**Background**

An operator of exhibition halls and public buildings wants a self-driving disinfection mist spraying robot for entrance halls and corridors. It drives its rounds among visitors and spreads a water-based disinfectant as a fine cold mist. The operator runs the robots and pays for their repairs. The maker needs 500 a year. It is a service-robot builder with general metalworking, plastics, electronics and assembly, and the usual outside suppliers of castings, mouldings, rubber, extrusions and finishes.

**Goals**

- Mist at least 2 L/h, released at least 1.2 m up, over a circle at least 4 m across.
- Hold 16 L of liquid to the brim and 12 L as the working fill, poured in by hand no higher than 1.1 m.
- Run 3.5 h on a charge at 24 V and 200 W on average.
- Drive at 0.8 m/s.
- Let staff set it on a touch screen while standing.
- Let the operator's technicians change the battery and the mist-making parts on site with hand tools.

**Constraints**

- At most 600 x 600 mm in plan and 1,550 mm high; it must turn round in an aisle 700 mm wide.
- At most 60 kg dry.
- Climb 7° ramps with a full tank, and stand on them without power.
- Cross bevelled door sills 10 mm high.
- Stop for people, obstacles and stairs. Emergency stop to ISO 13850. Staff must be able to push a stopped or flat robot away.
- Its own mist settles on it. A leak of 0.5 L must stay inside and stop the flow.
- It charges at the operator's docks: 29.4 V, 6 A, from two sprung contacts one above the other, 20 mm apart, centred 103 mm above the floor and reaching 30 mm out from the dock, with an infrared beacon.

# The design

## What the hall asks of the machine

I estimate 48 kg dry. It may come nearer to 54 kg, so I size the drive for 54 + 16 = 70 kg, or 687 N.

- **Ramp, 7°:** 687 × (0.122 + 0.03 rolling) = 104 N.
- **Standing on it:** 687 × 0.122 = 84 N.
- **Energy:** 200 W × 3.5 h = 700 Wh.
- **Liquid:** four atomizers of 650 mL/h give 2.6 L/h. A working fill of 12 L lasts 4.6 h, longer than the battery.

## Choosing the layout

| Question | Chosen | Rejected, and why |
|---|---|---|
| Drive | Two wheels on the middle line, casters round them | Drive wheels 160 mm behind the middle: the nose, 243 mm ahead, would sweep 2 × 403 = 806 mm. The aisle is 700 |
| Mist | Ultrasonic discs and a small blower | Evaporation: 2 L/h × 2,257 kJ/kg = 1.25 kW. High-pressure nozzles: a pump and fine orifices to maintain |
| Tank | High, feeding the chamber by gravity | Low with a lift pump: steadier, but one more wetted part that wears |
| Mist pipe | Up through the tank | Beside it: a 70 mm strip costs 70 × 255 × 221 mm = 3.9 L. The passage costs about 1 L |
| Body | Inner frame, loose covers | Load-bearing shells: every service opening would cut the load path |

From the floor up: drive bay and battery, a slot for the lidar, electronics in the waist, mist chamber, tank, mast and head.

## Keeping the wheels on the floor

Each 165 mm hub motor hangs on a block that slides on two 12.7 mm rods, 9 mm up and 11 mm down. Two springs press each wheel down: 2 × 2.8 N/mm × 19 mm = 106 N. With their own weight the wheels carry about 295 N in all.

The tyre runs 47 mm outboard of the rods. The floor pushes up with 148 N there and the motor weighs 32 N, so 116 N × 47 mm = 5.5 N m tilts the block. Its bushes stand 32 mm apart, which puts about 85 N on each of the four. Plain bushes with a friction of 0.15 would hold back 51 N of the 106 N, so I use ball bushes.

| Axis | Needs | Has |
|---|---|---|
| Drive wheel | 104 N × 0.0825 m / 2 = 4.3 N m, 93 rpm | 5 N m rated, 12 peak, direct drive; two 6003 bearings |
| Holding | 84 N | 2 × 6 N m / 0.0825 m = 145 N |
| Nose caster, braking | about 365 N | 60 kg rating |

Lidar and blower come with their own motors and bearings.

**Why a fifth caster.** At rated torque the robot brakes with 121 + 20 = 141 N. With the full centre of mass about 0.4 m up (an estimate), that is 56 N m. The casters carry 687 − 295 = 392 N. The front corner casters touch 112 mm ahead and hold 44 N m; the nose caster touches 166 mm ahead and holds 65.

## A frame that carries the tank while the sides are open

Three steel plates on hexagon posts form the chassis. A plate with threads is at least as thick as its largest thread: 6.35 mm for M6, 4.76 mm for M4. Four columns lift a 6.35 mm aluminium channel, and two 4.76 mm side plates are screwed to its flanges.

About 35 kg of body and liquid rests on those plates, 71 mm outside the columns: 172 N × 71 mm = 12.2 N m. At the channel's 30 mm hole the section is 90 × 6.35² / 6 = 605 mm³, which gives 20 MPa against a yield near 190.

## Mist up, liquid down

The tank drains through a valve into a basin, where a sensor holds the level over four discs. Air goes down a duct, round a splash guard, up the 60.3 mm mast and out of four slots in the head. Condensate returns the same way.

If the level sensor fails and the valve stays open, a standpipe 25 mm above the level spills into a drip tray. A bell round the pipe dips 24 mm into the liquid and keeps fog in. On the level the tray holds 0.6 L, and either of its two sensors, one near each end, shuts the valve.

EPDM mouldings seal the crown and the filler. Sponge tape seals the side panels.

## How 500 a year decides the processes

| Pieces | Material | Process, and what it asks |
|---|---|---|
| Chassis plates, lidar plate, battery bar, stirrups | S235 | Laser, brake for the stirrups, powder coat; threads tapped in jigs |
| Shelves, bridge, carrier, waist brackets | DC01, 1.9 mm | Laser and brake; clinch nuts in place of tapped holes |
| Floor channel, side plates, battery cage, shell and cover brackets | 5052-H32 | Laser and brake; holes near the floor's bends drilled later |
| Posts, columns | 6061-T6 hexagon | Sawn, faced, tapped |
| Wheel blocks, spring bridges | 6061-T6 | Milled; both bush bores in one set-up |
| Axle caps; guide rods; wheel springs | S235; shaft steel; spring steel | Laser, zinc; faced and tapped; coiled |
| Body shells, waist, base cover, slot cover, hatch, basin, hood, tray | ABS | Thermoformed: draft and round corners. The waist halves share a tool, as do basin and hood |
| Visor, monitor housing, head cone and dome | ABS | Injection moulded, 2.5 mm walls |
| Side panels, sensor band, splash guard | ABS | Laser; the last two bent hot |
| Socket, collar, knob | ABS | Turned |
| Tank; filler neck | HDPE | Rotomoulded; turned and spin-welded |
| Mast, ducts, bell | PVC pipe | Sawn; mast also turned |
| Crown seal, boot, neck trims | EPDM | Compression moulded |
| Pads, gaskets | Foam | Die-cut |
| Windows, diffusers, dial | Acrylic | Laser |
| Charge pad; contacts | Acetal; brass | Milled; laser, nickel |
| Boards | FR4 | Etched, varnished where mist can reach |

Bought: motors, driver, casters, battery, computer, lidar, sonars, bumpers, monitor, atomizers, blower, valve and switches.

## Leads, hoses and stopping

Leads cross the lidar slot in one duct behind the scanner, then rise through the waist. The base cover's sensors meet at one plug, so the cover can be lifted to open the drive bay. Motor leads keep slack for the suspension. The tray drains by a hose to the floor, and the basin by a cock behind a screwed cap.

The red button brakes the motors. Half a second later a relay cuts the drives and the holding brakes close. A second button frees the brakes while it is held, from a reserve pack if the battery is flat.

## Building and opening it

1. Screw cage, wheel units, casters and posts to the base plate; close with mid plate, slot cover and deck.
2. Slide in lidar and driver from the front; fit electronics, front waist and base cover.
3. Add floor, tray, side plates, mist chamber, tank and top bridge.
4. Close the shells; fit atomizers, panels, rear waist, mast and battery.

The battery slides out behind its hatch. An atomizer drops 12.5 mm and leaves through a side window, passing 1 mm under the basin, 1 mm inside the window's round corner and 3 mm over the tray's rim, whose screws lie flush.

## Check against the brief

The model that follows still lacks six changes, and each of them holds up its release: the safety-rated scanner, the wider skirt with its casters farther out, the second valve, a larger battery, a yellow background for the stop button, and a filter or baffle for the air inlet.

| Target | Verdict |
|---|---|
| 500 a year | 10 a week, which suits the processes chosen; the hours per robot, and so the shop's capacity, are to be worked out |
| 2 L/h | 2.6 by rating; to be tested |
| Release at 1.2 m | Met: 1.38 m |
| 4 m circle | To be tested |
| 16 L, 12 L working fill; filling at 1.1 m | Met: 18.0 L inside, less 1.0 for the passage and 0.7 for draft and rounding, is 16.3 L to the brim, with a switch that calls 12 L full; neck at 0.98 m |
| 3.5 h at 24 V, 200 W | 24 × 30 / 200 = 3.6 h with a new battery; no reserve for ageing: once 3% of its charge is lost it misses, so a larger pack must be fitted and room found for it; to be tested |
| 0.8 m/s | 560°/s at the motors gives 0.81 m/s, to be tested on a low battery; down ramps 0.5, so that it can stop at stairs |
| Touch screen | Met: 10.1 inch, tilted 45°, its middle 0.94 m up |
| On-site repair | Met for the battery by the route above; the atomizers' way out, with 1 mm to spare, and changing blower and valve on site, are to be tested |
| 600 x 600 x 1,550 mm | Met: 486 x 507 x 1,400; the wider skirt may add up to 46 mm all round |
| 700 mm aisle | Met: sweeps 528 mm, and at most 528 + 92 = 620 with the wider skirt |
| 60 kg dry | 48 to 54 kg by estimate, without the changes above; to be weighed with them |
| 7° ramp | Torque and brakes meet it; grip needs 104 / 295 = 0.35, to be tested on wet floors |
| 10 mm sill | To be tested: the wheels rise 9 mm to their buffers, and may then lift the casters by up to 1 mm |
| People, obstacles, stairs | **Missed for people**, and to be tested for obstacles: the front bumper, 9 mm thick, cannot take up a stop from full speed. Lidar and sonars may miss someone or fail unnoticed, so a safety-rated scanner must take the lidar's place and stop the drives by itself; its field, its room in the slot and what guards feet and hands below its plane have to be worked out. Stairs, on the level: 22.4 J / 141 N = 0.16 m, and 0.08 m for 0.1 s to react, against floor seen 0.31 m ahead; this needs a grip of 121 / 295 = 0.41, to be tested on wet floors. Down a 7° ramp a stop from 0.8 m/s would take 22.4 / 57 = 0.39 m, so the computer slows the robot to 0.5 m/s before ramps, which are marked in its map: 8.75 / 57 = 0.15 m, and 0.05 m to react, with the same grip |
| ISO 13850; pushing by hand | Not shown: the button needs its yellow background, and the stop circuit's performance level has to be worked out. Pushing takes about 0.03 × 687 = 21 N on the level with the second button held. Both to be tested |
| Own mist settling | Sealed at crown, filler and side panels, but the air inlet's slots in the back are open: a filter or baffle for them has to be worked out; to be tested |
| 0.5 L leak | 0.6 L on the level, for a leak from the basin; whether one from tank or valve finds the tray is to be tested. On a 7° ramp the tilted tray, 26 mm deep inside, holds 26 × 212 / 2 × 204 mm = 0.56 L; at 19 mm it would hold 0.3 L. Across the ramp, right side low, it would run off through its outlet tube at 19 × 153 / 2 × 264 mm = 0.38 L, before either sensor is covered, so the computer takes ramps only straight up and down. Nose down the liquid does not reach the rear sensor, so a second one sits near the front end. **Missed if the valve jams open:** that needs the second valve described below |
| Dock | Met: contacts centred at 103 mm, 20 mm apart, 18 mm behind the rear bumper's edge and so within the dock's reach, with two beacon receivers. How full 29.4 V charges the pack through two diodes is to be worked out |

Trade-offs, all of them still open:

- The base is narrow for the height. A steady sideways push of about 70 N at 0.95 m would overturn the dry robot (an estimate). The corner casters must stand farther out under a wider skirt, at some cost of room in the aisle and of floor seen ahead: the size limit allows (600 − 507) / 2 = 46 mm all round, which leaves 0.26 m for a stop of 0.24 m. How far, and against what push, has to be worked out and tested dry and full, and the stop at stairs with it.
- Dry, with less weight on the casters, a full rated stop may lift the rear ones slightly. The driver must then brake more gently; how gently has to be worked out, together with the stop at stairs.
- The sensors in the tray cannot shut a valve that is jammed open. The tank then runs off through the tray's hose to the floor. A second normally closed valve, in series with the first, must shut on the same signal; room for it under the tank has to be found.
- The posts leave the lidar about 245°. Behind, the robot relies on two sonars, a bumper and slow backing. Whether these guard people there must be settled along with the new scanner's field; if they don't, a second scanner must look back.

design.py (build123d, millimetres) builds the pieces and their assembly, and ends with product, the parts list, where each made piece names the folder of its shop programs. Its other words: bodies: what moves as one, the first standing still; joins: how the copies of a body hold; joints: a tree, each at 0 in the pose drawn; holds_by: the pair that keeps a setting, or hand, or load; stops: copies that meet at the end of a range; rolls: how it runs on the floor; springs: their two ends; cables: drawn only; order: each copy with the way it comes from, and how far; show: about six seconds of the product at work; along: threaded on before the wire is fixed; carries: the load of its use; yearly: how many are made in a year; spec: the ratings, loads, sizes and flows of such a product; drives: what moves each axis; tools: tool points with their payload. Part 1 of 4:

FILE: design.py
"""Self-driving mist disinfection robot. The face looks toward -y, the wheel axles lie along x."""
from functools import cache
from math import cos, radians, sin, sqrt, tan

from build123d import *


# Stock
BASE_T, PLATE_T, STRAP_T, SHEET_T = 6.35, 4.76, 3.04, 1.9  # a tapped plate is as thick as its largest thread
BEND_R = 2.5
WALL = 3  # formed covers
MOULD_WALL = 2.5
MOULD_ROUND = MOULD_WALL / 2  # inside corners of visor and head cone
PIPE_D, PIPE_WALL = 60.3, 3.9  # 2 inch schedule 40 pipe
PIPE_BORE = PIPE_D - 2 * PIPE_WALL
CLEAR = {3: 3.4, 4: 4.5, 5: 5.5, 6: 6.6}  # ISO 273 medium
PITCH = {3: 0.5, 4: 0.7, 5: 0.8, 6: 1}
CLINCH = {4: (7.9, 5.4), 5: (8.7, 6.4)}  # body, shank
STANDOFF_D = {3: 4.2, 4: 7.1}
WASHER = (9, 4.3, 0.8)  # ISO 7089 M4
INSERT = (5.6, 8, 2.5)  # M4, for plastic walls: shank, flange across, flange high
SPACER, SPACER_HOLE = (6, 4.3), 6.5  # an M4 screw tightens on it, and not on the plastic round it
EDGE = 0.5  # lead-in chamfers
FILM = 0.06  # between a formed wall and what lies on it


def mirrored(*points):
    """Each point and its twin across x = 0."""
    return [(side * x, y) for x, y in points for side in (-1, 1)]


def corners(x, y, about=(0, 0)):
    return [(about[0] + a, about[1] + b) for a, b in mirrored((x, -y), (x, y))]


def around(radius, angles):
    return [(radius * cos(radians(a)), radius * sin(radians(a))) for a in angles]


# Chassis: three plates on posts
CASTER_H = 80
POST_FLATS, POST_TAP, POST_PILOT = 17.462, 17, 21  # 11/16 inch hexagon bar: a spanner holds it while its screws go in
POST_D, POST_EDGE = POST_FLATS / cos(radians(30)), 1.8
BASE_POST_L, SLOT_POST_L, COLUMN_L = 75.5, 54, 160
BASE_TOP = CASTER_H + BASE_T
MID_Z = BASE_TOP + BASE_POST_L
MID_TOP = MID_Z + PLATE_T
DECK_Z = MID_TOP + SLOT_POST_L
DECK_TOP = DECK_Z + PLATE_T
BASE_PLATE_R, MID_PLATE_R, DECK_R = 228, 200, 189.5
SLOT_POSTS = mirrored((82, -72), (85, 125))  # they leave the lidar 245 degrees
COLUMNS = corners(68, 38)
DUCT_Y, DUCT_L, DUCT_WAY = 135, 52, 54
HOSE_WAY, BASE_WAY_D = (-112, 182), 14

# Drive wheels and their suspension
WHEEL_D, WHEEL_W, TRACK = 165, 45, 330  # 6.5 inch hub motor
AXLE_Z = WHEEL_D / 2
AXLE_D, AXLE_FLATS, AXLE_L = 16, 13, 40
HUB_D, HUB_W, STATOR_D, STATOR_W = 128, 47, 104, 22
HUB_BEARING = (17, 35, 10)  # 6003
HUB_BEARING_AT = 12
ROD_X, ROD_Y, ROD_D, ROD_SPIGOT = 118, 48, 12.7, 3  # hard-chromed 1/2 inch shaft
ROD_SEAT = ROD_D + 0.1
BLOCK_W, BLOCK_L, BLOCK_H = 38.1, 124, 64
GROOVE_W, GROOVE_DEEP = 16.2, 12.7
BLOCK_Z = AXLE_Z + AXLE_FLATS / 2 - GROOVE_DEEP
BLOCK_TOP = BLOCK_Z + BLOCK_H
CAP_L, CAP_T, CAP_HOLES, CAP_TAP, CAP_PILOT = 50, 9.53, corners(10, 16), 16, 20
BUSH_D, BUSH_L, BUSH_SEAT = 22.225, 31.75, 22.25  # LMB8UU ball bushes, two on each rod: they roll under the tyre's overhung load and its traction
BRIDGE_H, BRIDGE_HOLES, ROD_HEAD_WAY = 9.5, [(0, -20), (0, 20)], 12
BRIDGE_Z = MID_Z - BRIDGE_H
STIRRUP_HALF, STIRRUP_DROP, STIRRUP_END, STIRRUP_SCREW_Y = 67, 33, 96, 86
ROD_Z = CASTER_H - STIRRUP_DROP
ROD_L = BRIDGE_Z + ROD_SPIGOT - ROD_Z
# Two springs of 2.8 N/mm press each wheel down with 106 N. With their own weight the wheels carry 295 N, and the casters 230 N of the dry robot.
SPRING_D, SPRING_WIRE, SPRING_COILS, SPRING_FREE = 20, 2, 10, 59
SPRING_Y, SPRING_POCKET = 20, (21, 28)
SPRING_Z = BLOCK_TOP - SPRING_POCKET[1]
SPRING_L = BRIDGE_Z - SPRING_Z
BUFFER_D, BUFFER_T, DROOP_BUFFER_T = 28, 3, 18
BUMP = BRIDGE_Z - BLOCK_TOP - BUFFER_T
DROOP = BLOCK_Z - ROD_Z - DROOP_BUFFER_T
WHEEL_SLOT, BLOCK_NOTCH, LEAD_NOTCH = (56, 176), (96, 130), (77, 30)  # notches: x of the inner edge, length
CLIP, CLIP_EYE, CLIPS = (19, 9, 9.5), 5.5, mirrored((82, -32))  # they hold the motors' leads, with slack toward the axle

# Casters. Four stand at the corners, as far out as skirt and drive wheels let them swing: dry or full, all stay down across a slope of 9 degrees.
CASTER_CORNER, CASTER_NOSE, CASTER_HOLE = 132, 186, 23
CASTERS = [*corners(CASTER_CORNER, CASTER_CORNER), (0, -CASTER_NOSE)]
CASTER_D, CASTER_W, CASTER_TRAIL = 63, 22, 20
CASTER_PLATE, CASTER_PLATE_T, CASTER_HOLES = 60, 2.5, corners(CASTER_HOLE, CASTER_HOLE)
BASE_POSTS = corners(CASTER_CORNER - CASTER_HOLE, CASTER_CORNER - CASTER_HOLE)  # each stands on a corner caster's inner screw

# Drop sensors hang under the deck, above the lidar's plane, and look down through the slot and over the base cover
CLIFF, CLIFF_R, CLIFF_ANGLES, CLIFF_TILT = (22, 24, 16), 177, (-30, 0, 30, 165, 195), 30
CLIFF_BROW, CLIFF_HOLES, CLIFF_WAY = 6, mirrored((17, 0)), 9

# Battery, which slides out of its cage through the rear hatch, and chassis electronics
BATTERY, BATTERY_Y, BATTERY_PLAY = (150, 250, 60), 30, 0.5
BATTERY_SOCKET, BATTERY_SOCKET_SIZE = (-50, BATTERY[1] / 2, 45), (18, 10, 8)  # XT60
PAD, PAD_SQUEEZED = (130, 25, 10), 7
CAGE_X, CAGE_H, CAGE_END = BATTERY[0] / 2 + BATTERY_PLAY, BATTERY[2] + BATTERY_PLAY, 97
CAGE_FRONT, CAGE_REAR = BATTERY_Y - BATTERY[1] / 2, BATTERY_Y + BATTERY[1] / 2 + PAD_SQUEEZED
CAGE_STOP, CAGE_NOTCH, CAGE_SCREWS = (130, 30), (60, 9), mirrored((90, -78), (90, 102))
BAR_H, BAR_Z, BAR_SCREW_X = 26, 22, 90
DRIVER, DRIVER_Y, DRIVER_HOLES, DRIVER_TAP = (124, 76, 31), -145, corners(54, 28), 8  # screwed from below, it slides out at the front
COMPUTER, COMPUTER_Y, COMPUTER_HOLES = (120, 90, 38), -100, corners(67, 30)
ROUTER, ROUTER_HOLES = (84, 56, 22), mirrored((49, 0))
REGULATOR, REGULATOR_PLACE, REGULATOR_HOLES = (74, 56, 32), (110, 44), mirrored((43, 0))
RESERVE, RESERVE_PLACE = (74, 42, 38), (-116, 44)  # it frees the brakes when the battery can't
CASE_FOOT = 2
SHELF_X, SHELF_H, SHELF_W, SHELF_Y, SHELF_END, SHELF_HOLES = 94, 45, 60, -105, 118, corners(110, 20)
LIDAR_Y, LIDAR_D, LIDAR_H, LIDAR_HEAD_H = -140, 76, 21, 20
LIDAR_HOLES, LIDAR_TAP, LIDAR_WAY = corners(20, 20), 4, LIDAR_D + 4
# The lidar's plate hangs under the mid plate: two holes in the base plate lead to its screws, and it comes out down and forward.
LIDAR_PLATE, LIDAR_PLATE_HOLES, ACCESS_D = (116, 54), mirrored((50, 0)), 12

# Boards
BOARD_T, BOARD_CORNER, BOARD_LIFT, BOARD_HOLE = 1.6, 3, 14, 3.2
POWER_BOARD, POWER_Y, POWER_HOLES = (112, 136), 28, corners(50, 62)
POWER_SOCKETS = {"battery": (-32, 56), "charger": (-8, 57), "drives": (32, 56), "mist": (12, 57),
                 "switch": (-47, -34), "stop": (47, -34), "enable": (47, -46), "status": (-47, -47),
                 "reserve": (-47, -22), "release": (47, -22), "right brake": (50.5, 50), "left brake": (50.5, 39),
                 "computer": (-28, -60), "body": (-8, -60), "sensors": (12, -60), "router": (30, -60)}
MIST_BOARD, MIST_Z, MIST_HOLES, MIST_LIFT, MIST_ROW = (150, 84), 612, corners(69, 36), 8, 33
CARRIER_HALF, CARRIER_DEEP, CARRIER_END, CARRIER_W, CARRIER_SCREWS = 80, 50, 108, 92, corners(98, 30)
MIST_LOWER = {"supply": -52, "body": -35, "bus": -22, "disc 1": -8, "disc 2": 4, "disc 3": 16, "disc 4": 28, "basin level": 42, "leak": 55}  # along the lower edge
MIST_UPPER = {"valve": -54, "sonar": -38, "eyes": -24, "knob": -10, "tank low": 6, "tank full": 20, "monitor": 35, "blower": 50}
EYE_BOARD, EYE_HOLES, EYE_SOCKET = (140, 58), corners(36, 20), (0, 0)

# Base cover, its band, sonars and bumper. Outlines are (radius, height, corner radius).
COVER_Z, COVER_R, COVER_DRAFT = 55, 234, 1.5
COVER_TOP = MID_TOP + WALL
TRIM = 15  # formed outlines run on this far past the trim line


def cover_r(z):
    return COVER_R - (z - COVER_Z) * tan(radians(COVER_DRAFT))


COVER = [(cover_r(COVER_Z - TRIM), COVER_Z - TRIM, 0), (cover_r(138), 138, 50), (209, COVER_TOP, 6), (0, COVER_TOP, 0)]
# The cover stands on the base plate by four brackets, screwed from below. Its mouth and all inside it pass slot cover and waist, so it lifts to open the drive bay
COVER_MOUTH_R, COVER_SEAL, WHEEL_GAP = 203.5, (2, 3), (100, 90)  # the seal reaches so far in and out from the mouth
FOOT_ANGLES, COVER_FOOT, COVER_FOOT_H, COVER_FOOT_HOLE = (-120, -16, 16, 120), 22, 26, 13.5
COVER_FOOT_R = cover_r(BASE_TOP) - WALL - 0.3
LOOM_R, LOOM_NOTCH, COVER_PLUG, COVER_PLUG_PLACE = 217, (34, 8), (24, 14, 10), (98, 156)  # its leads follow its wall to one plug behind the hatch
SLOT_LIFT = 14
SLOT_TOP = MID_Z + SLOT_LIFT + WALL
SLOT_COVER = [(205, COVER_TOP - TRIM, 0), (200, SLOT_TOP, 6), (0, SLOT_TOP, 0)]
SLOT_SCREWS = corners(142, 70)
SONAR_Z, SONAR_ANGLES = 110, (-64, -31, 0, 31, 64)
SONAR_PITCH, SONAR_FACE_D, SONAR_FACE_T, SONAR_D, SONAR_L = 21, 23, 2, 17, 20
BAND_H, BAND_T, BAND_ANGLE, BAND_HOLE = 27, 1, 76, SONAR_D + 1
BAND_R = cover_r(SONAR_Z - BAND_H / 2)
BUMPER_H, BUMPER_T, BUMPER_ANGLE = 25, 9, 220
BUMPER_LEAD_ANGLE, BUMPER_LEAD_Z = 107, 68
# The rear edge stands 17 beyond stop button and contacts. The robot backs at 0.15 m/s at most, and stops 12 after the edge touches; the dock's sprung tongue reaches over it
REAR_BUMPER_T, REAR_BUMPER_ANGLE, REAR_LEAD_ANGLE = 30, 100, 151
# Battery hatch at the back; it carries two sonars, the two receivers for the dock's beacon and the charging contacts
HATCH_X, HATCH_Z, HATCH_TOP, HATCH_OUT = 118, 81, 157, WALL + FILM
HATCH_WAY, HATCH_WAY_Z = (202, 64, 8), 117
HATCH_SCREW_ANGLE, HATCH_SCREW_Z, REAR_SONAR_ANGLE = 28, 112, 19.5
DOCK_EYE_ANGLE, DOCK_EYE_D, DOCK_EYE_L = 11.7, 9, 16
CHARGE_Z, CHARGE_PAD, CHARGE_GAP = 103, (80, 42, 8), 20
CHARGE_BACK_R = cover_r(CHARGE_Z - CHARGE_PAD[1] / 2) + HATCH_OUT
CONTACT, CONTACT_SINK = (70, 14, 4.76), 3
CONTACT_SEAT = (CONTACT[0] + 0.6, CONTACT[1] + 0.6)
CONTACT_SPACER_L = CHARGE_PAD[2] - CONTACT_SINK + WALL

# Body: a drum of two halves. Each half's axis lies behind the seam, which gives it its draft.
DRUM_R, DRUM_LEAN, DRUM_X, DRUM_EDGE = 234, 8, 155, 64
DRUM_LOW, DRUM_HIGH = 572, 762
DRUM_MID = (DRUM_LOW + DRUM_HIGH) / 2
BODY_Y = DRUM_R - DRUM_LEAN
SHELL_X, SEAM = 150, 0.6
CHEEK_X, CHEEK_R = 148, 191
NECK_MOUTH = (184, 116, 20)
DAM, DAM_ANGLE = (200, 8, 10), 18  # strips in the belly lead drips past the electronics under the neck
MAST_HOLE = 66
# One moulding seals the seam across the crown and the hole round the mast; sponge tape seals the side panels
CROWN_X, CROWN_LAP, CROWN_T, CROWN_RIB, CROWN_SQUEEZE, CROWN_RISE = 146, 8, 2, 1.6, 1, 1.5
PANEL_R, PANEL_T, PANEL_STRAIGHT, PANEL_TAPE = 186, 3, 202, (6, 1)
PANEL_SCREW_R = 166
PANEL_SCREWS = [*mirrored((PANEL_SCREW_R, 0)),
                *[(x, side * (y + PANEL_STRAIGHT / 2)) for x, y in around(PANEL_SCREW_R, (30, 90, 150)) for side in (-1, 1)]]
CHEST_TILT = 8  # the chest sonar looks this far up
LEVEL_Z, LEVEL_WINDOW, LEVEL_SLOT, TRIM_T = 744, (36, 126), (14, 84), 1.5
KNOB_Z, DIAL, KNOB_D, KNOB_H, KNOB_EDGE = 611, (52, 102), 26, 14, 1.5
ENCODER_BUSH, ENCODER_SHAFT = 9, 6
KNOB_SEAT, KNOB_BORE = ENCODER_SHAFT + 0.1, 10
KNOB_SCREW, KNOB_SCREW_Z = (3, 8), 5  # a set screw from below

# Waist: a cone whose top is a saddle under the drum. It parts under the body's seam
WAIST_Z, WAIST_R, WAIST_LEAN, WAIST_EDGE = 214, 198, 20, 7
SADDLE_R = DRUM_R + 8
WAIST_POSTS, WAIST_POST_L, WAIST_SCREW_HOLE = mirrored((131, -20)), 104, 8
LAND_Z, LAND_BLEND = DECK_TOP + WAIST_POST_L + WALL, 50  # the saddle is flat where the posts hold it
WAIST_WASHER = (18, 6.4, 1.6)  # ISO 7093
NECK_TRIM_BACK, NECK_TRIM_T = 7, 4
# The rear half is the electronics' service cover: four screws from outside hold it to brackets on the deck
LUG_ANGLES, LUG_W, LUG_FOOT, LUG_H, LUG_SCREW_Z, LUG_HOLES = (-75, -28, 28, 75), 20, 42, 34, 23, (23, 34)
# Stop button under the monitor, 820 above the floor, and power switch on the waist
STOP_TILT, STOP_D = 14, 22
RELEASE_X = 45  # the button beside it frees the brakes while it is held
SWITCH_Z, SWITCH_ANGLE, POWER_D = 285, 24, 19

# Visor and eyes, on a face that leans back
VISOR_TILT, VISOR_AT = 10, (0, -228, 883)
VISOR_FACE, VISOR_FOOT = (206, 88), (254, 152)
VISOR_FOOT_TILT, VISOR_FOOT_AT = 35, (0, -172, 882)
VISOR_X = 120.5  # a land for the gate at each end
WINDOW, WINDOW_T = (198, 80), 2
EYE, EYE_X, EYE_LEDGE = (17, 53), 57, 2
EYE_BOSS_D, EYE_BOSS_H, EYE_PILOT = 6, 9, 2.3
EYE_WAY, EYE_WAY_Z = (150, 70, 6.35), 877  # the eyes' board comes out through the shell behind the visor

# Monitor on the rear shoulder
FACET_TILT, FACET_R, MONITOR_UP = 45, 223, 7
FOOT_D, FOOT_H, SEAT_D = 14, 1.3, 9
HOUSING, MONITOR, SCREEN, MONITOR_TAP = (252, 172, 23), (244, 164, 19), (217, 136), 10
# A sponge gasket on each side of the housing's floor seals screws and lead, and its lowest corners drain outside the shell.
MONITOR_GASKET, MONITOR_GASKET_UP, WEEPS, WEEP_D = (110, 116, 2), 3, mirrored((112, -79.5)), 4
VESA, MONITOR_LEAD, MONITOR_WAY = corners(37.5, 37.5), (0, 38), 22
# Air inlet and loudspeaker slots in the back
VENT, VENT_PITCH, VENT_ROWS, VENT_X, VENT_Z = (64, 5), 11, 7, 40, 612
SPEAKER_D, SPEAKER_Z, SPEAKER_SLOT, SPEAKER_ROWS = 66, 715, (36, 5), 3

# Body frame
FRAME_X, FRAME_R, PANEL_LIFT = 139, 176, 11
SIDE_T = 4.76  # aluminium plate, against the full tank's sway
FRAME_OUT = FRAME_X + SIDE_T
FLANGE_H, FLANGE_HOLE = 28, 17
FLOOR_Z, FLOOR_Y, FLOOR_SCREW_Y = DECK_TOP + COLUMN_L, 60, 46
FLOOR_T, FLOOR_BEND, FLOOR_FLANGE, FLOOR_HOLE = 6.35, 9.5, 42, 32
FLOOR_TOP = FLOOR_Z + FLOOR_T
CHAMBER_Z, CHAMBER_SHELF_Y, SHELF_SCREW_Y = 552, 160, 100
TANK_SHELF_Z, TANK_SHELF_Y, TANK_LIP_X, TANK_LIP_Y = 678, 132, 105, 165
FRAME_WINDOWS = [(465, 124, 74), (MIST_Z, 176, 108), (750, 140, 84), (860, 140, 44)]  # height of the middle, width, height
GROMMET_LIP = 2
SHELF_WAY, SHELF_WAY_SIZE = (123, 0), (16, 130)
BRACKET_Z, BRACKET_H, BRACKET_SCREW_Y, BRACKET_SCREW_Z = DRUM_MID, 150, 164, 58
BRACKET_PATH = [(50, BODY_Y - WALL), (92, BODY_Y - WALL), (FRAME_X, BODY_Y - WALL - 47), (FRAME_X, 150)]

# Mist chamber: basin and hood come off one tool, and hang under their shelf
TUB, TUB_CORNER, TUB_EDGE, TUB_ROOT, TUB_DRAFT, TUB_FLANGE = (180, 260, 78), 22, 10, 3, 3, 20
# The tray lies under the basin, stays dry in normal running, and holds 0.6 litres of a leak, or 0.56 on a 7 degree ramp. Its sensors, one near each end, shut the valve and halt the robot.
# Its outlet is a rubber tube in a flush waste: a brimful tray runs off through it, and with the tube pulled the tray empties by its hose.
TRAY, TRAY_FLANGE, TRAY_SPACER, TRAY_SCREWS = (212, 272, 29), 14, (7, 4.3, 32), corners(113, 35)
TRAY_OUTLET, TRAY_OUTLET_H, TRAY_OUTLET_WAY, LEAK_SENSOR = (-40, 0), 12, 30, (60, 78)
TRAY_RIM = FLOOR_TOP + TRAY_SPACER[2] + WALL
TRAY_Z = TRAY_RIM - TRAY[2]
CHAMBER_SCREWS = [*corners(101.5, 65), *corners(48, 141.5)]
GASKET_T, CHAMBER_SPACER_L = 4.5, 9
GASKET_SQUEEZED = CHAMBER_SPACER_L - 2 * WALL
HOOD_Z = CHAMBER_Z - SHEET_T - WALL
BASIN_RIM = HOOD_Z - GASKET_SQUEEZED
BASIN_Z = BASIN_RIM - TUB[2]
HOOD_TOP = HOOD_Z + TUB[2]
# Each transducer screws by hand into a nut that is cemented in the basin, and comes out over the tray's rim and through a side plate's lowest window.
TRANSDUCERS, TRANSDUCER_NECK, DISC_D = corners(48, 30), 25, 20
SKIM, SEAT_PLAY = 0.6, 1  # seats on the free side of a formed wall are skimmed flat
LIQUID_DEPTH, TRANSDUCER_R = 45, 23
# The standpipe stands in the middle and its sensor abreast of it, where ramps and braking leave the depth as it is. It spills into the tray.
OVERFLOW, OVERFLOW_H, OVERFLOW_THREAD, OVERFLOW_R, HOSE_D = (0, 0), 70, 12, 13, 8
# It is so wide that it never runs full: the bell stays open to the air through it, and can't siphon the basin. It takes the transducers' thread, O-ring and nut.
STANDPIPE_D, STANDPIPE_BORE, STANDPIPE_R = 22, 18, 21
BELL_D, BELL_WALL, BELL_L = 42.2, 3.6, 100  # 1-1/4 inch pipe: it hangs round the standpipe and dips 24 into the liquid, which keeps fog and splash out
DRAIN, DRAIN_DROP, DRAIN_HOSE, DRAIN_BORE = (45, 100), 12, (9, 6), 4.5  # the basin, and through it the tank, drain by a cock in the plain side
DRAIN_Z = BASIN_Z + SKIM - DRAIN_DROP
COCK_D, COCK_WAY, COCK_HOLES = 22, 22.5, [(0, -19), (0, 19)]  # it lies sunk behind a flush cap, and only a tubular key turns it
PORT, PORT_Z, PORT_LIP = (120, 44), 38, 5  # a hand reaches the discs through the hood's side, behind the control panel
BLOWER_Y, BLOWER, BLOWER_CORNER, BLOWER_BORE, BLOWER_HOLES = 84, (60, 60, 25), 4, 57, corners(25, 25)
GUARD_W, GUARD_Y, GUARD_H, GUARD_END, GUARD_T = 70, 34, 30, 52, 2
VALVE_Y, VALVE_SPIGOT, VALVE_GROMMET_D, VALVE_BORE = -85, 10, 16, 4
VALVE_WAY = (96, 44)
# A G1/2 union: the valve is turned to its window, and its nut draws its collar against the boss's end. The O-ring lies between these two faces, and the thread stays dry.
UNION_THREAD, UNION_PITCH, UNION_FLATS, UNION_GRIP, UNION_LIP = 20.96, 1.814, 25, 8, 2.5
OUTLET_L, OUTLET_FLANGE, OUTLET_BORE, VALVE_COLLAR, VALVE_NECK = 13, 3, 8, (18.4, 3), 14
VALVE_SEAL, VALVE_GROOVE = (10, 2), (2.7, 1.55)
SOCKET_D, SOCKET_BORE, SOCKET_H, SOCKET_FLANGE, SOCKET_SPIGOT = 74, 60.6, 34, (88, 4), 57
SOCKET_SEAT, SOCKET_THROAT, SOCKET_LEAD = 6, 50.5, (1, 2)
COLLAR_H, COLLAR_FLANGE, COLLAR_SCREWS = 60, (100, 5), around(43, (90, 210, 330))
RING, RING_GROOVE, RING_BELOW = (59, 2.5), (64.3, 3.15), 9

# Tank, 16 litres
TANK, TANK_WALL, TANK_CORNER, TANK_EDGE, TANK_DRAFT = (264, 324, 228), 3.5, 32, 26, 1
CHIMNEY_D, CHIMNEY_EDGE = 66, 10
TANK_Z = TANK_SHELF_Z + SHEET_T
TANK_TOP = TANK_Z + TANK[2]
TOP_Z, TOP_Y, TOP_SCREW_Y = TANK_TOP + PAD_SQUEEZED + SHEET_T, 88, 50
TANK_PADS, SIDE_PAD_Z = [(0, -68), (-25, 72)], 810
FILLER, FILLER_D, FILLER_L, FILLER_HOLE, FILLER_BORE, FILLER_THREAD = (72, 46), 46, 69, 40, 34, 36
FILLER_SPIGOT, FILLER_PITCH = FILLER_HOLE - 0.2, 2
FILLER_TAP, FILLER_CAP_D, FILLER_CAP_H, FILLER_WAY = 14, 45, 17, 50
BOOT_WAY, BOOT_FLANGE, BOOT_WELL, BOOT_GRIP, BOOT_T = 58, 68, 54, 14, 2.5
BOOT_STRETCH, BOOT_SQUEEZE, BOOT_BEAD = 2.4, 1, (60.5, 1.5)  # on the neck, in the shell, and the bead that snaps behind the shell
BOSS_HOLE, BOSS_D, BOSS_L, BOSS_BORE, BOSS_THREAD = 18, 30, 11, 10, 13.2  # G1/4, for the level switches
LEVEL_X, LEVEL_HEIGHTS = 45, (45, 165)  # 3 litres, and the working fill of 12, at which monitor and loudspeaker call it full

# Mast and head
MAST_Z, MAST_TOP, MAST_LEAD = HOOD_TOP + SOCKET_SEAT, 1313, 1.5
MAST_SEAT, MAST_SEAT_L = 53.5, 27  # bored for the head: the pipe's own bore runs from 51.3 to 52.7
HEAD_R, HEAD_RIM, HEAD_TOP, HEAD_LAND, HEAD_SPIGOT = 105, 1359, 1400, 1, 25
HEAD_STEP = (1.5, 1.2)  # the dome sits in a step of the cone
NOZZLE_R, NOZZLE_W, NOZZLE_ANGLE, NOZZLES, HEAD_TURN = 73, 5, 72, 4, -19

# Hole patterns of the chassis plates; the tapped ones by thread size
CASTER_SCREWS = [(x + a, y + b) for x, y in CASTERS for a, b in CASTER_HOLES if (x + a, y + b) not in BASE_POSTS]
BRIDGE_SCREWS = mirrored(*[(ROD_X, y) for _, y in BRIDGE_HOLES])
DRIVER_SCREWS = [(x, y + DRIVER_Y) for x, y in DRIVER_HOLES]
LIDAR_PLATE_SCREWS = [(x, y + LIDAR_Y) for x, y in LIDAR_PLATE_HOLES]
SKIRT_SCREWS = around(COVER_FOOT_R - COVER_FOOT_HOLE, [angle - 90 for angle in FOOT_ANGLES])
COMPUTER_SCREWS = [(x, y + COMPUTER_Y) for x, y in COMPUTER_HOLES]
SHELF_SCREWS = [(x, y + SHELF_Y) for x, y in SHELF_HOLES]
POWER_STANDOFFS = [(x, y + POWER_Y) for x, y in POWER_HOLES]
STIRRUP_SCREWS = corners(ROD_X, STIRRUP_SCREW_Y)
CLIFFS = [Rot(0, 0, angle) * Pos(0, -CLIFF_R, DECK_Z) for angle in CLIFF_ANGLES]
CLIFF_SCREWS = [tuple((place * Pos(p)).position)[:2] for place in CLIFFS for p in CLIFF_HOLES]
REGULATOR_SCREWS, RESERVE_SCREWS = [[(x, y + along) for along, _ in REGULATOR_HOLES] for x, y in (REGULATOR_PLACE, RESERVE_PLACE)]
LUG_R = WAIST_R - (DECK_TOP - WAIST_Z) * tan(radians(WAIST_LEAN)) - (WALL + 0.3) / cos(radians(WAIST_LEAN))  # the brackets' heels
LUG_SCREWS = [p for angle in LUG_ANGLES for back in LUG_HOLES for p in around(LUG_R - back, [90 + angle])]
BASE_TAPS = {6: CASTER_SCREWS + STIRRUP_SCREWS, 4: CAGE_SCREWS}
MID_TAPS = {4: LIDAR_PLATE_SCREWS}
DECK_TAPS = {4: COMPUTER_SCREWS + SHELF_SCREWS + REGULATOR_SCREWS + RESERVE_SCREWS + LUG_SCREWS + CLIFF_SCREWS}
FLOOR_TAPS = {4: TRAY_SCREWS}

LOW = (Align.CENTER, Align.CENTER, Align.MIN)
HIGH = (Align.CENTER, Align.CENTER, Align.MAX)


# ---------------------------------------------------------------- shared shapes

def facing(point, normal, across=None):
    """The place at this point whose z axis is the normal."""
    return Plane(origin=point, x_dir=across, z_dir=normal).location


def half_section(*outline):
    """A sketch from (radius, z) corners; a third number rounds its corner."""
    with BuildSketch() as section:
        Polygon(*[corner[:2] for corner in outline], align=None)
        for r, z, radius in [corner for corner in outline if len(corner) == 3]:
            fillet(section.vertices().sort_by_distance((r, z))[0], radius)
    return section.sketch


def turned(*outline):
    """A solid of revolution about z, from the corners of its half section."""
    with BuildPart() as piece:
        revolve(Plane.XZ * half_section(*outline), axis=Axis.Z)
    return piece.part


def bowl(outline, inset=0):
    """A round cover as a solid, from (radius, z, corner radius); with an inset, the room inside it."""
    with BuildSketch() as section:
        Polygon(*[(r, z) for r, z, _ in outline[:-1]], *[(-r, z) for r, z, _ in outline[-2::-1]], align=None)
        for r, z, corner in outline:
            if corner:
                fillet([v for v in section.vertices() if abs(abs(v.X) - r) + abs(v.Y - z) < 0.01], corner)
        if inset:
            offset(amount=-inset)
        split(bisect_by=Plane.YZ)
    with BuildPart() as solid:
        revolve(Plane.XZ * section.sketch, axis=Axis.Z)
    return solid.part


def folded(path, thickness=SHEET_T, radius=BEND_R):
    """The section of a bent sheet. The path gives the sharp corners of one skin, and the metal lies to its left."""
    points = [Vector(p) for p in path]
    lefts = [Vector(0, 0, 1).cross((b - a).normalized()) for a, b in zip(points, points[1:])]
    mitres = [lefts[0], *[(a + b) / (1 + a.dot(b)) for a, b in zip(lefts, lefts[1:])], lefts[-1]]
    other = [p + m * thickness for p, m in zip(points, mitres)]
    with BuildSketch() as section:
        with BuildLine():
            Polyline(*points, *other[::-1], close=True)
        make_face()
        for a, b, near, far in zip(lefts, lefts[1:], points[1:], other[1:]):
            outer, inner = (near, far) if a.cross(b).Z > 0 else (far, near)
            fillet(section.vertices().sort_by_distance(outer)[0], radius + thickness)
            fillet(section.vertices().sort_by_distance(inner)[0], radius)
    return section.sketch


def hat(half, height, end, thickness=SHEET_T, radius=BEND_R):
    """A hat section on y = 0, with its inside width and height."""
    return folded([(-end, 0), (-half, 0), (-half, height), (half, height), (half, 0), (end, 0)], thickness, radius)


def channel(half, height=FLANGE_H):
    """A U section with its web's outside on y = 0."""
    return folded([(-half, height), (-half, 0), (half, 0), (half, height)])


def holes(points, diameter):
    """Round holes through a sketch."""
    with BuildSketch() as pattern:
        with Locations(*points):
            Circle(diameter / 2)
    return pattern.sketch


def tapped_hole(size, depth, pilot):
    """The room of a blind tapped hole that runs down from z = 0."""
    core = (size - PITCH[size]) / 2
    return turned((0, 0), (size / 2, 0), (size / 2, -depth), (core, -depth), (core, -pilot), (0, -pilot - core * tan(radians(20))))


# ---------------------------------------------------------------- chassis

def make_base_plate():
    with BuildPart() as plate:
        with BuildSketch():
            Circle(BASE_PLATE_R)
            with Locations(*mirrored((TRACK / 2 + 1, 0))):
                RectangleRounded(*WHEEL_SLOT, 6, mode=Mode.SUBTRACT)
            for inner, length in (BLOCK_NOTCH, LEAD_NOTCH):
                with Locations(*mirrored(((inner + TRACK / 2) / 2, 0))):
                    RectangleRounded(TRACK / 2 - inner, length, 4, mode=Mode.SUBTRACT)
            with Locations(*[Rot(0, 0, angle - 90) * Pos(BASE_PLATE_R, 0) for angle in (BUMPER_LEAD_ANGLE, REAR_LEAD_ANGLE)]):
                SlotOverall(*LOOM_NOTCH, mode=Mode.SUBTRACT)
            add(holes([HOSE_WAY], BASE_WAY_D), mode=Mode.SUBTRACT)
            add(holes(LIDAR_PLATE_SCREWS, ACCESS_D), mode=Mode.SUBTRACT)
            add(holes(DRIVER_SCREWS + SKIRT_SCREWS, CLEAR[4]), mode=Mode.SUBTRACT)
            add(holes(BASE_POSTS, CLEAR[6]), mode=Mode.SUBTRACT)
            for size, points in BASE_TAPS.items():
                add(holes(points, size), mode=Mode.SUBTRACT)
        extrude(amount=BASE_T)
    return plate.part


def make_mid_plate():
    with BuildPart() as plate:
        with BuildSketch():
            Circle(MID_PLATE_R)
            with Locations(*mirrored((TRACK / 2 + 24, 0))):
                RectangleRounded(*WHEEL_GAP, 6, mode=Mode.SUBTRACT)
            add(holes([*BASE_POSTS, *SLOT_POSTS, *BRIDGE_SCREWS], CLEAR[6]), mode=Mode.SUBTRACT)
            add(holes(corners(ROD_X, ROD_Y), ROD_HEAD_WAY), mode=Mode.SUBTRACT)
            add(holes([(0, DUCT_Y)], DUCT_WAY), mode=Mode.SUBTRACT)
            add(holes([(0, LIDAR_Y)], LIDAR_WAY), mode=Mode.SUBTRACT)
            add(holes(SLOT_SCREWS, STANDOFF_D[4]), mode=Mode.SUBTRACT)
            for size, points in MID_TAPS.items():
                add(holes(points, size), mode=Mode.SUBTRACT)
        extrude(amount=PLATE_T)
    return plate.part


def make_deck():
    with BuildPart() as plate:
        with BuildSketch():
            Circle(DECK_R)
            add(holes([*SLOT_POSTS, *COLUMNS, *WAIST_POSTS], CLEAR[6]), mode=Mode.SUBTRACT)
            add(holes([(0, DUCT_Y)], PIPE_D + 1.7), mode=Mode.SUBTRACT)
            add(holes(POWER_STANDOFFS, STANDOFF_D[3]), mode=Mode.SUBTRACT)
            add(holes(around(CLIFF_R, [angle - 90 for angle in CLIFF_ANGLES]), CLIFF_WAY), mode=Mode.SUBTRACT)
            for size, points in DECK_TAPS.items():
                add(holes(points, size), mode=Mode.SUBTRACT)
        extrude(amount=PLATE_T)
    return plate.part


def make_lidar_plate():
    with BuildPart() as plate:
        with BuildSketch():
            RectangleRounded(*LIDAR_PLATE, 6)
            add(holes(LIDAR_HOLES, CLEAR[3]), mode=Mode.SUBTRACT)
            add(holes(LIDAR_PLATE_HOLES, CLEAR[4]), mode=Mode.SUBTRACT)
        extrude(amount=STRAP_T)
    return plate.part


def end_holes(length):
    return [place * tapped_hole(6, POST_TAP, POST_PILOT) for place in (Pos(0, 0, length), Rot(180, 0, 0))]


def post(length):
    """A hexagon bar, tapped M6 at both ends."""
    r, reach = POST_D / 2 - POST_EDGE, 2 * POST_EDGE
    with BuildPart() as bar:
        with BuildSketch():
            RegularPolygon(POST_FLATS / 2, 6, major_radius=False)
        extrude(amount=length)
        add(turned((0, 0), (r, 0), (r + reach, reach), (r + reach, length - reach), (r, length), (0, length)), mode=Mode.INTERSECT)
        add(end_holes(length), mode=Mode.SUBTRACT)
    return bar.part


def make_base_post():
    return post(BASE_POST_L)


def make_slot_post():
    return post(SLOT_POST_L)


def make_column():
    return post(COLUMN_L)


def make_waist_post():
    return post(WAIST_POST_L)


def make_guide_rod():
    with BuildPart() as rod:
        Cylinder(ROD_D / 2, ROD_L, align=LOW)
        chamfer(rod.edges().filter_by(GeomType.CIRCLE), EDGE)
        add(end_holes(ROD_L), mode=Mode.SUBTRACT)
    return rod.part


def make_rod_stirrup():
    """Hangs under the base plate and holds the feet of two guide rods."""
    with BuildPart() as stirrup:
        extrude(Plane.YZ * hat(STIRRUP_HALF, STIRRUP_DROP, STIRRUP_END, STRAP_T, STRAP_T), amount=BLOCK_W / 2, both=True)
        with Locations(*[(0, side * y) for y in (ROD_Y, STIRRUP_SCREW_Y) for side in (-1, 1)]):
            Hole(CLEAR[6] / 2)
    return stirrup.part


def make_wheel_block():
    """Its groove takes the motor's axle by the flats, its ball bushes run on the guide rods, and two pockets guide the springs."""
    cap_hole = tapped_hole(6, CAP_TAP, CAP_PILOT)
    with BuildPart() as block:
        Box(BLOCK_W, BLOCK_L, BLOCK_H, align=LOW)
        with Locations((0, -SPRING_Y, BLOCK_H), (0, SPRING_Y, BLOCK_H)):
            Cylinder(SPRING_POCKET[0] / 2, SPRING_POCKET[1], align=HIGH, mode=Mode.SUBTRACT)
        Box(BLOCK_W, GROOVE_W, GROOVE_DEEP, align=LOW, mode=Mode.SUBTRACT)
        with Locations((0, -ROD_Y), (0, ROD_Y)):
            Hole(BUSH_SEAT / 2)
        chamfer([e for e in block.edges().filter_by(GeomType.CIRCLE) if abs(e.radius - BUSH_SEAT / 2) < 0.01], EDGE)
        with Locations(*[Location((x, y, 0), (180, 0, 0)) for x, y in CAP_HOLES]):
            add(cap_hole, mode=Mode.SUBTRACT)
    return block.part


def make_axle_cap():
    with BuildPart() as cap:
        with BuildSketch():
            RectangleRounded(BLOCK_W, CAP_L, 4)
            add(holes(CAP_HOLES, CLEAR[6]), mode=Mode.SUBTRACT)
        extrude(amount=CAP_T)
    return cap.part


def make_spring_bridge():
    """Joins the tops of two guide rods, and passes the springs' push into the mid plate."""
    with BuildPart() as bridge:
        Box(BLOCK_W, BLOCK_L, BRIDGE_H, align=LOW)
        with Locations((0, -ROD_Y), (0, ROD_Y)):
            Hole(CLEAR[6] / 2)
            Cylinder(ROD_SEAT / 2, ROD_SPIGOT, align=LOW, mode=Mode.SUBTRACT)
        with Locations(*BRIDGE_HOLES):
            Hole(3)
    return bridge.part


def make_wheel_spring():
    with BuildPart() as spring:
        Cylinder(SPRING_D / 2, SPRING_L, align=LOW)
        Hole(SPRING_D / 2 - SPRING_WIRE)
    return spring.part


def make_battery_cage():
    """A tunnel over the battery, with a stop at the front, two tabs for the bar at the back, and notches for the motors' leads."""
    front, rear = CAGE_FRONT + BEND_R, CAGE_REAR - BEND_R - SHEET_T
    stop = folded([(CAGE_FRONT, CAGE_H - CAGE_STOP[1]), (CAGE_FRONT, CAGE_H), (0, CAGE_H)])
    tab = folded([(CAGE_END, CAGE_REAR), (CAGE_X, CAGE_REAR), (CAGE_X, rear - BAR_H)])
    with BuildPart() as cage:
        extrude(Plane.XZ.offset(-rear) * hat(CAGE_X, CAGE_H, CAGE_END), amount=rear - front, dir=(0, -1, 0))
        extrude(Plane.YZ * stop, amount=CAGE_STOP[0] / 2, both=True)
        side = extrude(Plane.XY.offset(BAR_Z) * tab, amount=BAR_H / 2, both=True)
        mirror(side, about=Plane.YZ)
        Box(2 * CAGE_END, *CAGE_NOTCH, align=LOW, mode=Mode.SUBTRACT)
        with Locations(*CAGE_SCREWS):
            Cylinder(CLEAR[4] / 2, 2 * SHEET_T, mode=Mode.SUBTRACT)
        with Locations(*[facing((x, CAGE_REAR, BAR_Z), (0, 1, 0)) for x in (-BAR_SCREW_X, BAR_SCREW_X)]):
            Cylinder(CLINCH[4][1] / 2, 2 * SHEET_T, mode=Mode.SUBTRACT)
    return cage.part


def make_battery_bar():
    """Its pad presses the battery against the cage's stop."""
    with BuildPart() as bar:
        with BuildSketch():
            RectangleRounded(2 * CAGE_END, BAR_H, 3)
            add(holes(mirrored((BAR_SCREW_X, 0)), CLEAR[4]), mode=Mode.SUBTRACT)
        extrude(amount=STRAP_T)
    return bar.part


def make_pad():
    with BuildPart() as pad:
        with BuildSketch():
            RectangleRounded(*PAD[:2], 3)
        extrude(amount=PAD[2])
    return pad.part


def make_router_shelf():
    with BuildPart() as shelf:
        extrude(Plane.XZ * hat(SHELF_X, SHELF_H, SHELF_END), amount=SHELF_W / 2, both=True)
        with Locations(*SHELF_HOLES):
            Hole(CLEAR[4] / 2)
        with Locations(*ROUTER_HOLES):
            Hole(CLINCH[4][1] / 2)
    return shelf.part


def pipe(length, diameter=PIPE_D, wall=PIPE_WALL):
    with BuildPart() as tube:
        Cylinder(diameter / 2, length, align=LOW)
        Hole(diameter / 2 - wall)
    return tube.part


def make_duct():
    """Leads the cables across the lidar slot; a second one leads the blower's air down to the liquid."""
    return pipe(DUCT_L)


# ---------------------------------------------------------------- base covers and waist

def on_cover(angle, z, out=0):
    """A place on the base cover's wall, so many degrees from the front, looking outward."""
    return Rot(0, 0, angle) * facing((0, -cover_r(z) - out, z), (0, -1, 0), (1, 0, 0)) * Rot(-COVER_DRAFT, 0, 0)


def level_on_cover(angle, z, radius):
    return Rot(0, 0, angle) * facing((0, -radius, z), (0, -1, 0), (1, 0, 0))


SONAR_BARRELS = mirrored((SONAR_PITCH / 2, 0))
CONTACT_ROWS = [(0, -CHARGE_GAP / 2), (0, CHARGE_GAP / 2)]
CHARGE_AT = on_cover(180, CHARGE_Z, HATCH_OUT)
HATCH_SCREWS, REAR_SONARS, DOCK_EYES = [[on_cover(180 + side * angle, z, HATCH_OUT) for side in (-1, 1)]
                                        for angle, z in ((HATCH_SCREW_ANGLE, HATCH_SCREW_Z), (REAR_SONAR_ANGLE, SONAR_Z), (DOCK_EYE_ANGLE, SONAR_Z))]
COVER_HOLES = [*[(level_on_cover(a, SONAR_Z, BAND_R) * Pos(p), SONAR_D) for a in SONAR_ANGLES for p in SONAR_BARRELS],
               *[(place * Pos(0, 0, -HATCH_OUT), INSERT[0]) for place in HATCH_SCREWS],
               *[(on_cover(angle, BUMPER_LEAD_Z), 5) for angle in (BUMPER_LEAD_ANGLE, REAR_LEAD_ANGLE)]]
HATCH_HOLES = [*[(place * Pos(p), SONAR_D) for place in REAR_SONARS for p in SONAR_BARRELS], *[(place, DOCK_EYE_D) for place in DOCK_EYES],
               *[(CHARGE_AT * Pos(p), SPACER_HOLE) for p in CONTACT_ROWS], *[(place, CLEAR[4] + 0.5) for place in HATCH_SCREWS]]


def make_base_cover():
    with BuildPart() as cover:
        add(bowl(COVER))
        add(bowl(COVER, WALL), mode=Mode.SUBTRACT)
        split(bisect_by=Plane.XY.offset(COVER_Z))
        with BuildSketch(Plane.XY.offset(COVER_TOP)):
            Circle(COVER_MOUTH_R)
        extrude(amount=-2 * WALL, mode=Mode.SUBTRACT)
        with BuildSketch(Plane.XZ):
            with Locations((0, HATCH_WAY_Z)):
                RectangleRounded(*HATCH_WAY)
        extrude(amount=-COVER_R, mode=Mode.SUBTRACT)
        for place, diameter in COVER_HOLES:
            with Locations(place):
                Cylinder(diameter / 2, 6 * WALL, mode=Mode.SUBTRACT)
    return cover.part


def make_cover_bracket():
    """Bonded inside the base cover. Its heel is the origin, and its leg leans in with the wall."""
    top = (COVER_FOOT_H * tan(radians(COVER_DRAFT)), COVER_FOOT_H)
    with BuildPart() as bracket:
        extrude(Plane.YZ * folded([top, (0, 0), (COVER_FOOT, 0)]), amount=LUG_W / 2, both=True)
        with Locations((0, COVER_FOOT_HOLE)):
            Cylinder(CLINCH[4][1] / 2, 2 * SHEET_T, mode=Mode.SUBTRACT)
    return bracket.part


def make_battery_hatch():
    """It laps the opening in the base cover's back."""
    with BuildPart() as hatch:
        add(bowl(COVER, -HATCH_OUT))
        add(bowl(COVER, -FILM), mode=Mode.SUBTRACT)
        with Locations((0, COVER_R, HATCH_Z)):
            Box(2 * HATCH_X, COVER_R, HATCH_TOP - HATCH_Z, align=LOW, mode=Mode.INTERSECT)
        for place, diameter in HATCH_HOLES:
            with Locations(place):
                Cylinder(diameter / 2, 6 * WALL, mode=Mode.SUBTRACT)
    return hatch.part


SLOT_OPENINGS = [(SLOT_POSTS, round(POST_D + 2)), ([(0, LIDAR_Y)], LIDAR_WAY), ([(0, DUCT_Y)], PIPE_D + 0.2)]


def make_slot_cover():
    with BuildPart() as cover:
        add(bowl(SLOT_COVER))
        add(bowl(SLOT_COVER, WALL), mode=Mode.SUBTRACT)
        split(bisect_by=Plane.XY.offset(MID_TOP + SEAM))
        with BuildSketch(Plane.XY.offset(SLOT_TOP)):
            for points, diameter in [*SLOT_OPENINGS, (SLOT_SCREWS, CLEAR[4])]:
                add(holes(points, diameter))
        extrude(amount=-2 * WALL, mode=Mode.SUBTRACT)
    return cover.part


BAND_L = radians(BAND_ANGLE) * BAND_R

def make_sensor_band():
    """A strip with round ends, bent round the cover behind the three front sonars."""
    end_angle = BAND_ANGLE * (1 - BAND_H / BAND_L) / 2
    with BuildPart() as band:
        with BuildSketch(Plane.XY.offset(-BAND_H / 2)):
            Polygon((0, 0), *around(2 * BAND_R, (-90 - end_angle, -90 + end_angle)), align=None)
        extrude(amount=BAND_H)
        with Locations(*[level_on_cover(side * end_angle, 0, BAND_R) for side in (-1, 1)]):
            Cylinder(BAND_H / 2, 10)
        Cylinder(BAND_R + BAND_T, 2 * BAND_H, rotation=(0, 0, 90), mode=Mode.INTERSECT)
        Cylinder(BAND_R, 2 * BAND_H, rotation=(0, 0, 90), mode=Mode.SUBTRACT)
        with Locations(*[level_on_cover(a, 0, BAND_R) * Pos(p) for a in SONAR_ANGLES[1:-1] for p in SONAR_BARRELS]):
            Cylinder(BAND_HOLE / 2, 10, mode=Mode.SUBTRACT)
    return band.part


def make_charge_pad():
    """Insulates the two contacts; its back is hollowed to the hatch's wall."""
    width, height, front = CHARGE_PAD
    with BuildPart() as pad:
        with Locations((0, 0, front)):
            Box(width, height, 2 * front, align=HIGH)
        with Locations((0, 0, -CHARGE_BACK_R)):
            Cylinder(CHARGE_BACK_R, height, rotation=(90, 0, 0), mode=Mode.SUBTRACT)
        with BuildSketch(Plane.XY.offset(front)):
            with Locations(*CONTACT_ROWS):
                SlotOverall(*CONTACT_SEAT)
        extrude(amount=-CONTACT_SINK, mode=Mode.SUBTRACT)
        with Locations(*CONTACT_ROWS):
            Hole(SPACER_HOLE / 2)
    return pad.part


def make_contact():
    with BuildPart() as strip:
        with BuildSketch():
            SlotOverall(*CONTACT[:2])
        extrude(amount=CONTACT[2])
        with Locations((0, 0, CONTACT[2])):
            CounterSinkHole(CLEAR[4] / 2, 4.5, counter_sink_angle=90)  # ISO 10642 M4
    return strip.part


def waist_r(z):
    return WAIST_R - (z - WAIST_Z) * tan(radians(WAIST_LEAN))


def waist_cone(inset=0):
    back, low, high = inset / cos(radians(WAIST_LEAN)), WAIST_Z - TRIM, LAND_Z + 100
    with BuildPart() as cone:
        with Locations((0, 0, low)):
            Cone(waist_r(low) - back, waist_r(high) - back, high - low, align=LOW)
    return cone.part


def saddle(inset=0):
    with BuildPart() as barrel:
        with BuildSketch(Plane.YZ) as section:
            with Locations((0, DRUM_LOW)):
                Circle(SADDLE_R + inset)
            with Locations((0, LAND_Z - inset)):
                Rectangle(WAIST_R, WAIST_R, align=(Align.CENTER, Align.MAX), mode=Mode.SUBTRACT)
            fillet(section.vertices().group_by(Axis.Y)[0], LAND_BLEND + inset)
        extrude(amount=1.5 * WAIST_R, both=True)
    return barrel.part


def waist_body(inset=0):
    with BuildPart() as waist:
        add(waist_cone(inset))
        add(saddle(inset), mode=Mode.SUBTRACT)
        fillet(waist.edges().filter_by(GeomType.BSPLINE), WAIST_EDGE - inset)
    return waist.part


def on_waist(angle, z):
    """A place on the waist's wall, so many degrees from the front, looking outward."""
    return Rot(0, 0, angle) * facing((0, -waist_r(z), z), (0, -1, 0), (1, 0, 0)) * Rot(-WAIST_LEAN, 0, 0)


LUG_NUT = Rot(-WAIST_LEAN, 0, 0) * facing((0, 0, LUG_SCREW_Z), (0, -1, 0), (1, 0, 0))  # on a bracket's outer face
LUGS = [Rot(0, 0, angle) * Pos(0, -LUG_R, DECK_TOP) for angle in LUG_ANGLES]
LUG_SEATS = [lug * LUG_NUT * Pos(0, 0, WALL + 0.3) for lug in LUGS]
FRONT_WAIST_HOLES = [(Pos(x, y, LAND_Z), WAIST_SCREW_HOLE) for x, y in WAIST_POSTS]
REAR_WAIST_HOLES = [(on_waist(SWITCH_ANGLE, SWITCH_Z), POWER_D + 0.5), *[(place, CLEAR[4] + 0.5) for place in LUG_SEATS]]
FRONT_HALF = Plane.XZ.offset(SEAM)


def waist_half(drilled):
    with BuildPart() as waist:
        add(waist_body())
        add(waist_body(WALL), mode=Mode.SUBTRACT)
        split(bisect_by=Plane.XY.offset(WAIST_Z))
        with BuildSketch(Plane.XY.offset(LAND_Z)):
            RectangleRounded(*NECK_MOUTH)
        extrude(amount=20, both=True, mode=Mode.SUBTRACT)
        split(bisect_by=FRONT_HALF)
        for place, diameter in drilled:
            with Locations(place):
                Cylinder(diameter / 2, 6 * WALL, mode=Mode.SUBTRACT)
    return waist.part


def make_front_waist():
    """Screwed from above onto two posts, before the body goes on."""
    return waist_half(FRONT_WAIST_HOLES)


def make_rear_waist():
    """Slides in under the body, and carries the power switch."""
    return waist_half(REAR_WAIST_HOLES)


def make_waist_bracket():
    """Its heel is the origin, and its leg leans in with the waist."""
    top = (LUG_H * sin(radians(WAIST_LEAN)), LUG_H * cos(radians(WAIST_LEAN)))
    with BuildPart() as bracket:
        extrude(Plane.YZ * folded([top, (0, 0), (LUG_FOOT, 0)]), amount=LUG_W / 2, both=True)
        with Locations(*[(0, y) for y in LUG_HOLES]):
            Cylinder(CLEAR[4] / 2, 2 * SHEET_T, mode=Mode.SUBTRACT)
        with Locations(LUG_NUT):
            Cylinder(CLINCH[4][1] / 2, 4 * SHEET_T, mode=Mode.SUBTRACT)
    return bracket.part


def make_neck_trim():
    """Half of the soft strip that closes the gap between the waist's saddle and the drum against fingers."""
    with BuildPart() as trim:
        add(waist_cone(NECK_TRIM_BACK))
        add(waist_cone(NECK_TRIM_BACK + NECK_TRIM_T), mode=Mode.SUBTRACT)
        add(saddle(), mode=Mode.INTERSECT)
        add(belly(), mode=Mode.SUBTRACT)
        split(bisect_by=FRONT_HALF)
    return trim.part


# ---------------------------------------------------------------- body shells

@cache
def drum(inset=0):
    """The drum from which the front half is cut; the rear half is the same, turned round."""
    with BuildPart() as solid:
        with BuildSketch(Plane.YZ):
            with Locations((DRUM_LEAN, DRUM_MID)):
                SlotCenterToCenter(DRUM_HIGH - DRUM_LOW, 2 * (DRUM_R - inset), rotation=90)
        extrude(amount=DRUM_X - inset, both=True)
        fillet(solid.edges().filter_by(Axis.X, reverse=True), DRUM_EDGE - inset)
    return solid.part


def belly():
    """The underside of both halves together, as one barrel."""
    with BuildPart() as solid:
        with Locations(Location((0, 0, DRUM_LOW - DRUM_LEAN), (0, 90, 0)) * Rot(0, 0, 180)):
            Cylinder(BODY_Y, 2 * DRUM_X)
        fillet(solid.edges().filter_by(GeomType.CIRCLE), DRUM_EDGE)
    return solid.part


def on_shoulder(tilt, radius):
    """A place over the drum's upper front, so many degrees above level, looking outward."""
    return facing((0, DRUM_LEAN, DRUM_HIGH), (0, -1, 0), (1, 0, 0)) * Rot(-tilt, 0, 0) * Pos(0, 0, radius)


FACET_AT = on_shoulder(FACET_TILT, FACET_R) * Pos(0, MONITOR_UP)
CHEST_AT = on_shoulder(CHEST_TILT, DRUM_R)
STOP_SEAT = on_shoulder(STOP_TILT, DRUM_R)
RELEASE_SEAT = STOP_SEAT * Pos(RELEASE_X, 0)
FRONT_HOLES = [(CHEST_AT * Pos(p), SONAR_D) for p in SONAR_BARRELS]
REAR_HOLES = [*[(FACET_AT * Pos(p), CLEAR[4]) for p in VESA], (FACET_AT * Pos(MONITOR_LEAD), MONITOR_WAY), (STOP_SEAT, STOP_D + 0.5), (RELEASE_SEAT, POWER_D + 0.5)]


def rear_drum(inset=0):
    with BuildPart() as solid:
        add(drum(inset))
        split(bisect_by=Plane(FACET_AT).offset(-inset), keep=Keep.BOTTOM)
    return solid.part


@cache
def cheeks():
    """The forming tool's sides. They begin just inside the trim line, so that the rim is no knife edge."""
    with BuildPart() as solid:
        for run in (0, TRIM):
            with BuildSketch(Plane.YZ.offset(CHEEK_X + run)):
                with Locations((DRUM_LEAN, DRUM_MID)):
                    SlotCenterToCenter(DRUM_HIGH - DRUM_LOW, 2 * (CHEEK_R - run), rotation=90)
        loft(ruled=True)
        mirror(about=Plane.YZ)
    return solid.part


def shell(body, drilled):
    """Half of the body, open at its sides, with the notches for mast and neck."""
    with BuildPart() as half:
        add(body())
        add(body(WALL), mode=Mode.SUBTRACT)
        add(cheeks(), mode=Mode.SUBTRACT)
        with Locations((0, -SEAM, DRUM_MID)):
            Box(2 * (SHELL_X - SEAM), DRUM_R, 4 * DRUM_R, align=(Align.CENTER, Align.MAX, Align.CENTER), mode=Mode.INTERSECT)
        with Locations((0, 0, DRUM_HIGH)):
            Cylinder(MAST_HOLE / 2, 2 * DRUM_R, align=LOW, mode=Mode.SUBTRACT)
        with BuildSketch(Plane.XY.offset(DRUM_LOW)):
            RectangleRounded(*NECK_MOUTH)
        extrude(amount=-2 * DRUM_R, mode=Mode.SUBTRACT)
        for place, diameter in drilled:
            with Locations(place):
                Cylinder(diameter / 2, 6 * WALL, mode=Mode.SUBTRACT)
    return half.part


def make_front_shell():
    with BuildPart() as front:
        add(shell(drum, FRONT_HOLES))
        with BuildSketch(Plane.XZ):
            with Locations((0, EYE_WAY_Z)):
                RectangleRounded(*EYE_WAY)
        extrude(amount=DRUM_R, mode=Mode.SUBTRACT)
    return front.part


def vent_slots():
    with BuildSketch() as slots:
        with Locations(*mirrored((VENT_X, VENT_Z))):
            with GridLocations(0, VENT_PITCH, 1, VENT_ROWS):
                SlotOverall(*VENT)
        with Locations((0, SPEAKER_Z)):
            with GridLocations(0, VENT_PITCH, 1, SPEAKER_ROWS):
                SlotOverall(*SPEAKER_SLOT)
    return slots.sketch


def make_rear_shell():
    with BuildPart() as rear:
        add(shell(rear_drum, REAR_HOLES))
        extrude(Plane.XZ * vent_slots(), amount=DRUM_R, mode=Mode.SUBTRACT)
        with Locations((-FILLER[0], -FILLER[1], DRUM_HIGH)):
            Cylinder(BOOT_WAY / 2, 2 * DRUM_R, align=LOW, mode=Mode.SUBTRACT)
    return rear.part


@cache
def crown(inset=0):
    """Both halves' drums together, as they meet at the seam."""
    with BuildPart() as solid:
        add(drum(inset))
        split(bisect_by=Plane.XZ)
        mirror(about=Plane.XZ)
    return solid.part


CROWN_SEAT, CROWN_TOP = WALL + FILM, DRUM_HIGH + DRUM_R + CROWN_RISE


def crown_seal_body():
    """The crown seal as a solid: a flange under both shells, a rib in their seam, and a sleeve in the mast's hole."""
    sleeve = (MAST_HOLE + CROWN_SQUEEZE) / 2
    with BuildPart() as rib:
        with Locations((0, 0, DRUM_HIGH)):
            Box(2 * CROWN_X, CROWN_RIB, 2 * DRUM_R, align=LOW)
        add(crown(EDGE), mode=Mode.INTERSECT)
    with BuildPart() as seal:
        with BuildSketch(Plane.XY.offset(DRUM_HIGH)):
            Rectangle(2 * CROWN_X, 2 * CROWN_LAP)
            Circle(MAST_HOLE / 2 + CROWN_LAP)
        extrude(amount=2 * DRUM_R)
        add(crown(CROWN_SEAT), mode=Mode.INTERSECT)
        add(rib.part)
        add(turned((0, DRUM_HIGH), (sleeve, DRUM_HIGH), (sleeve, CROWN_TOP - EDGE), (sleeve - EDGE, CROWN_TOP), (0, CROWN_TOP)))
        add(crown(CROWN_SEAT + CROWN_T), mode=Mode.SUBTRACT)
    return seal.part
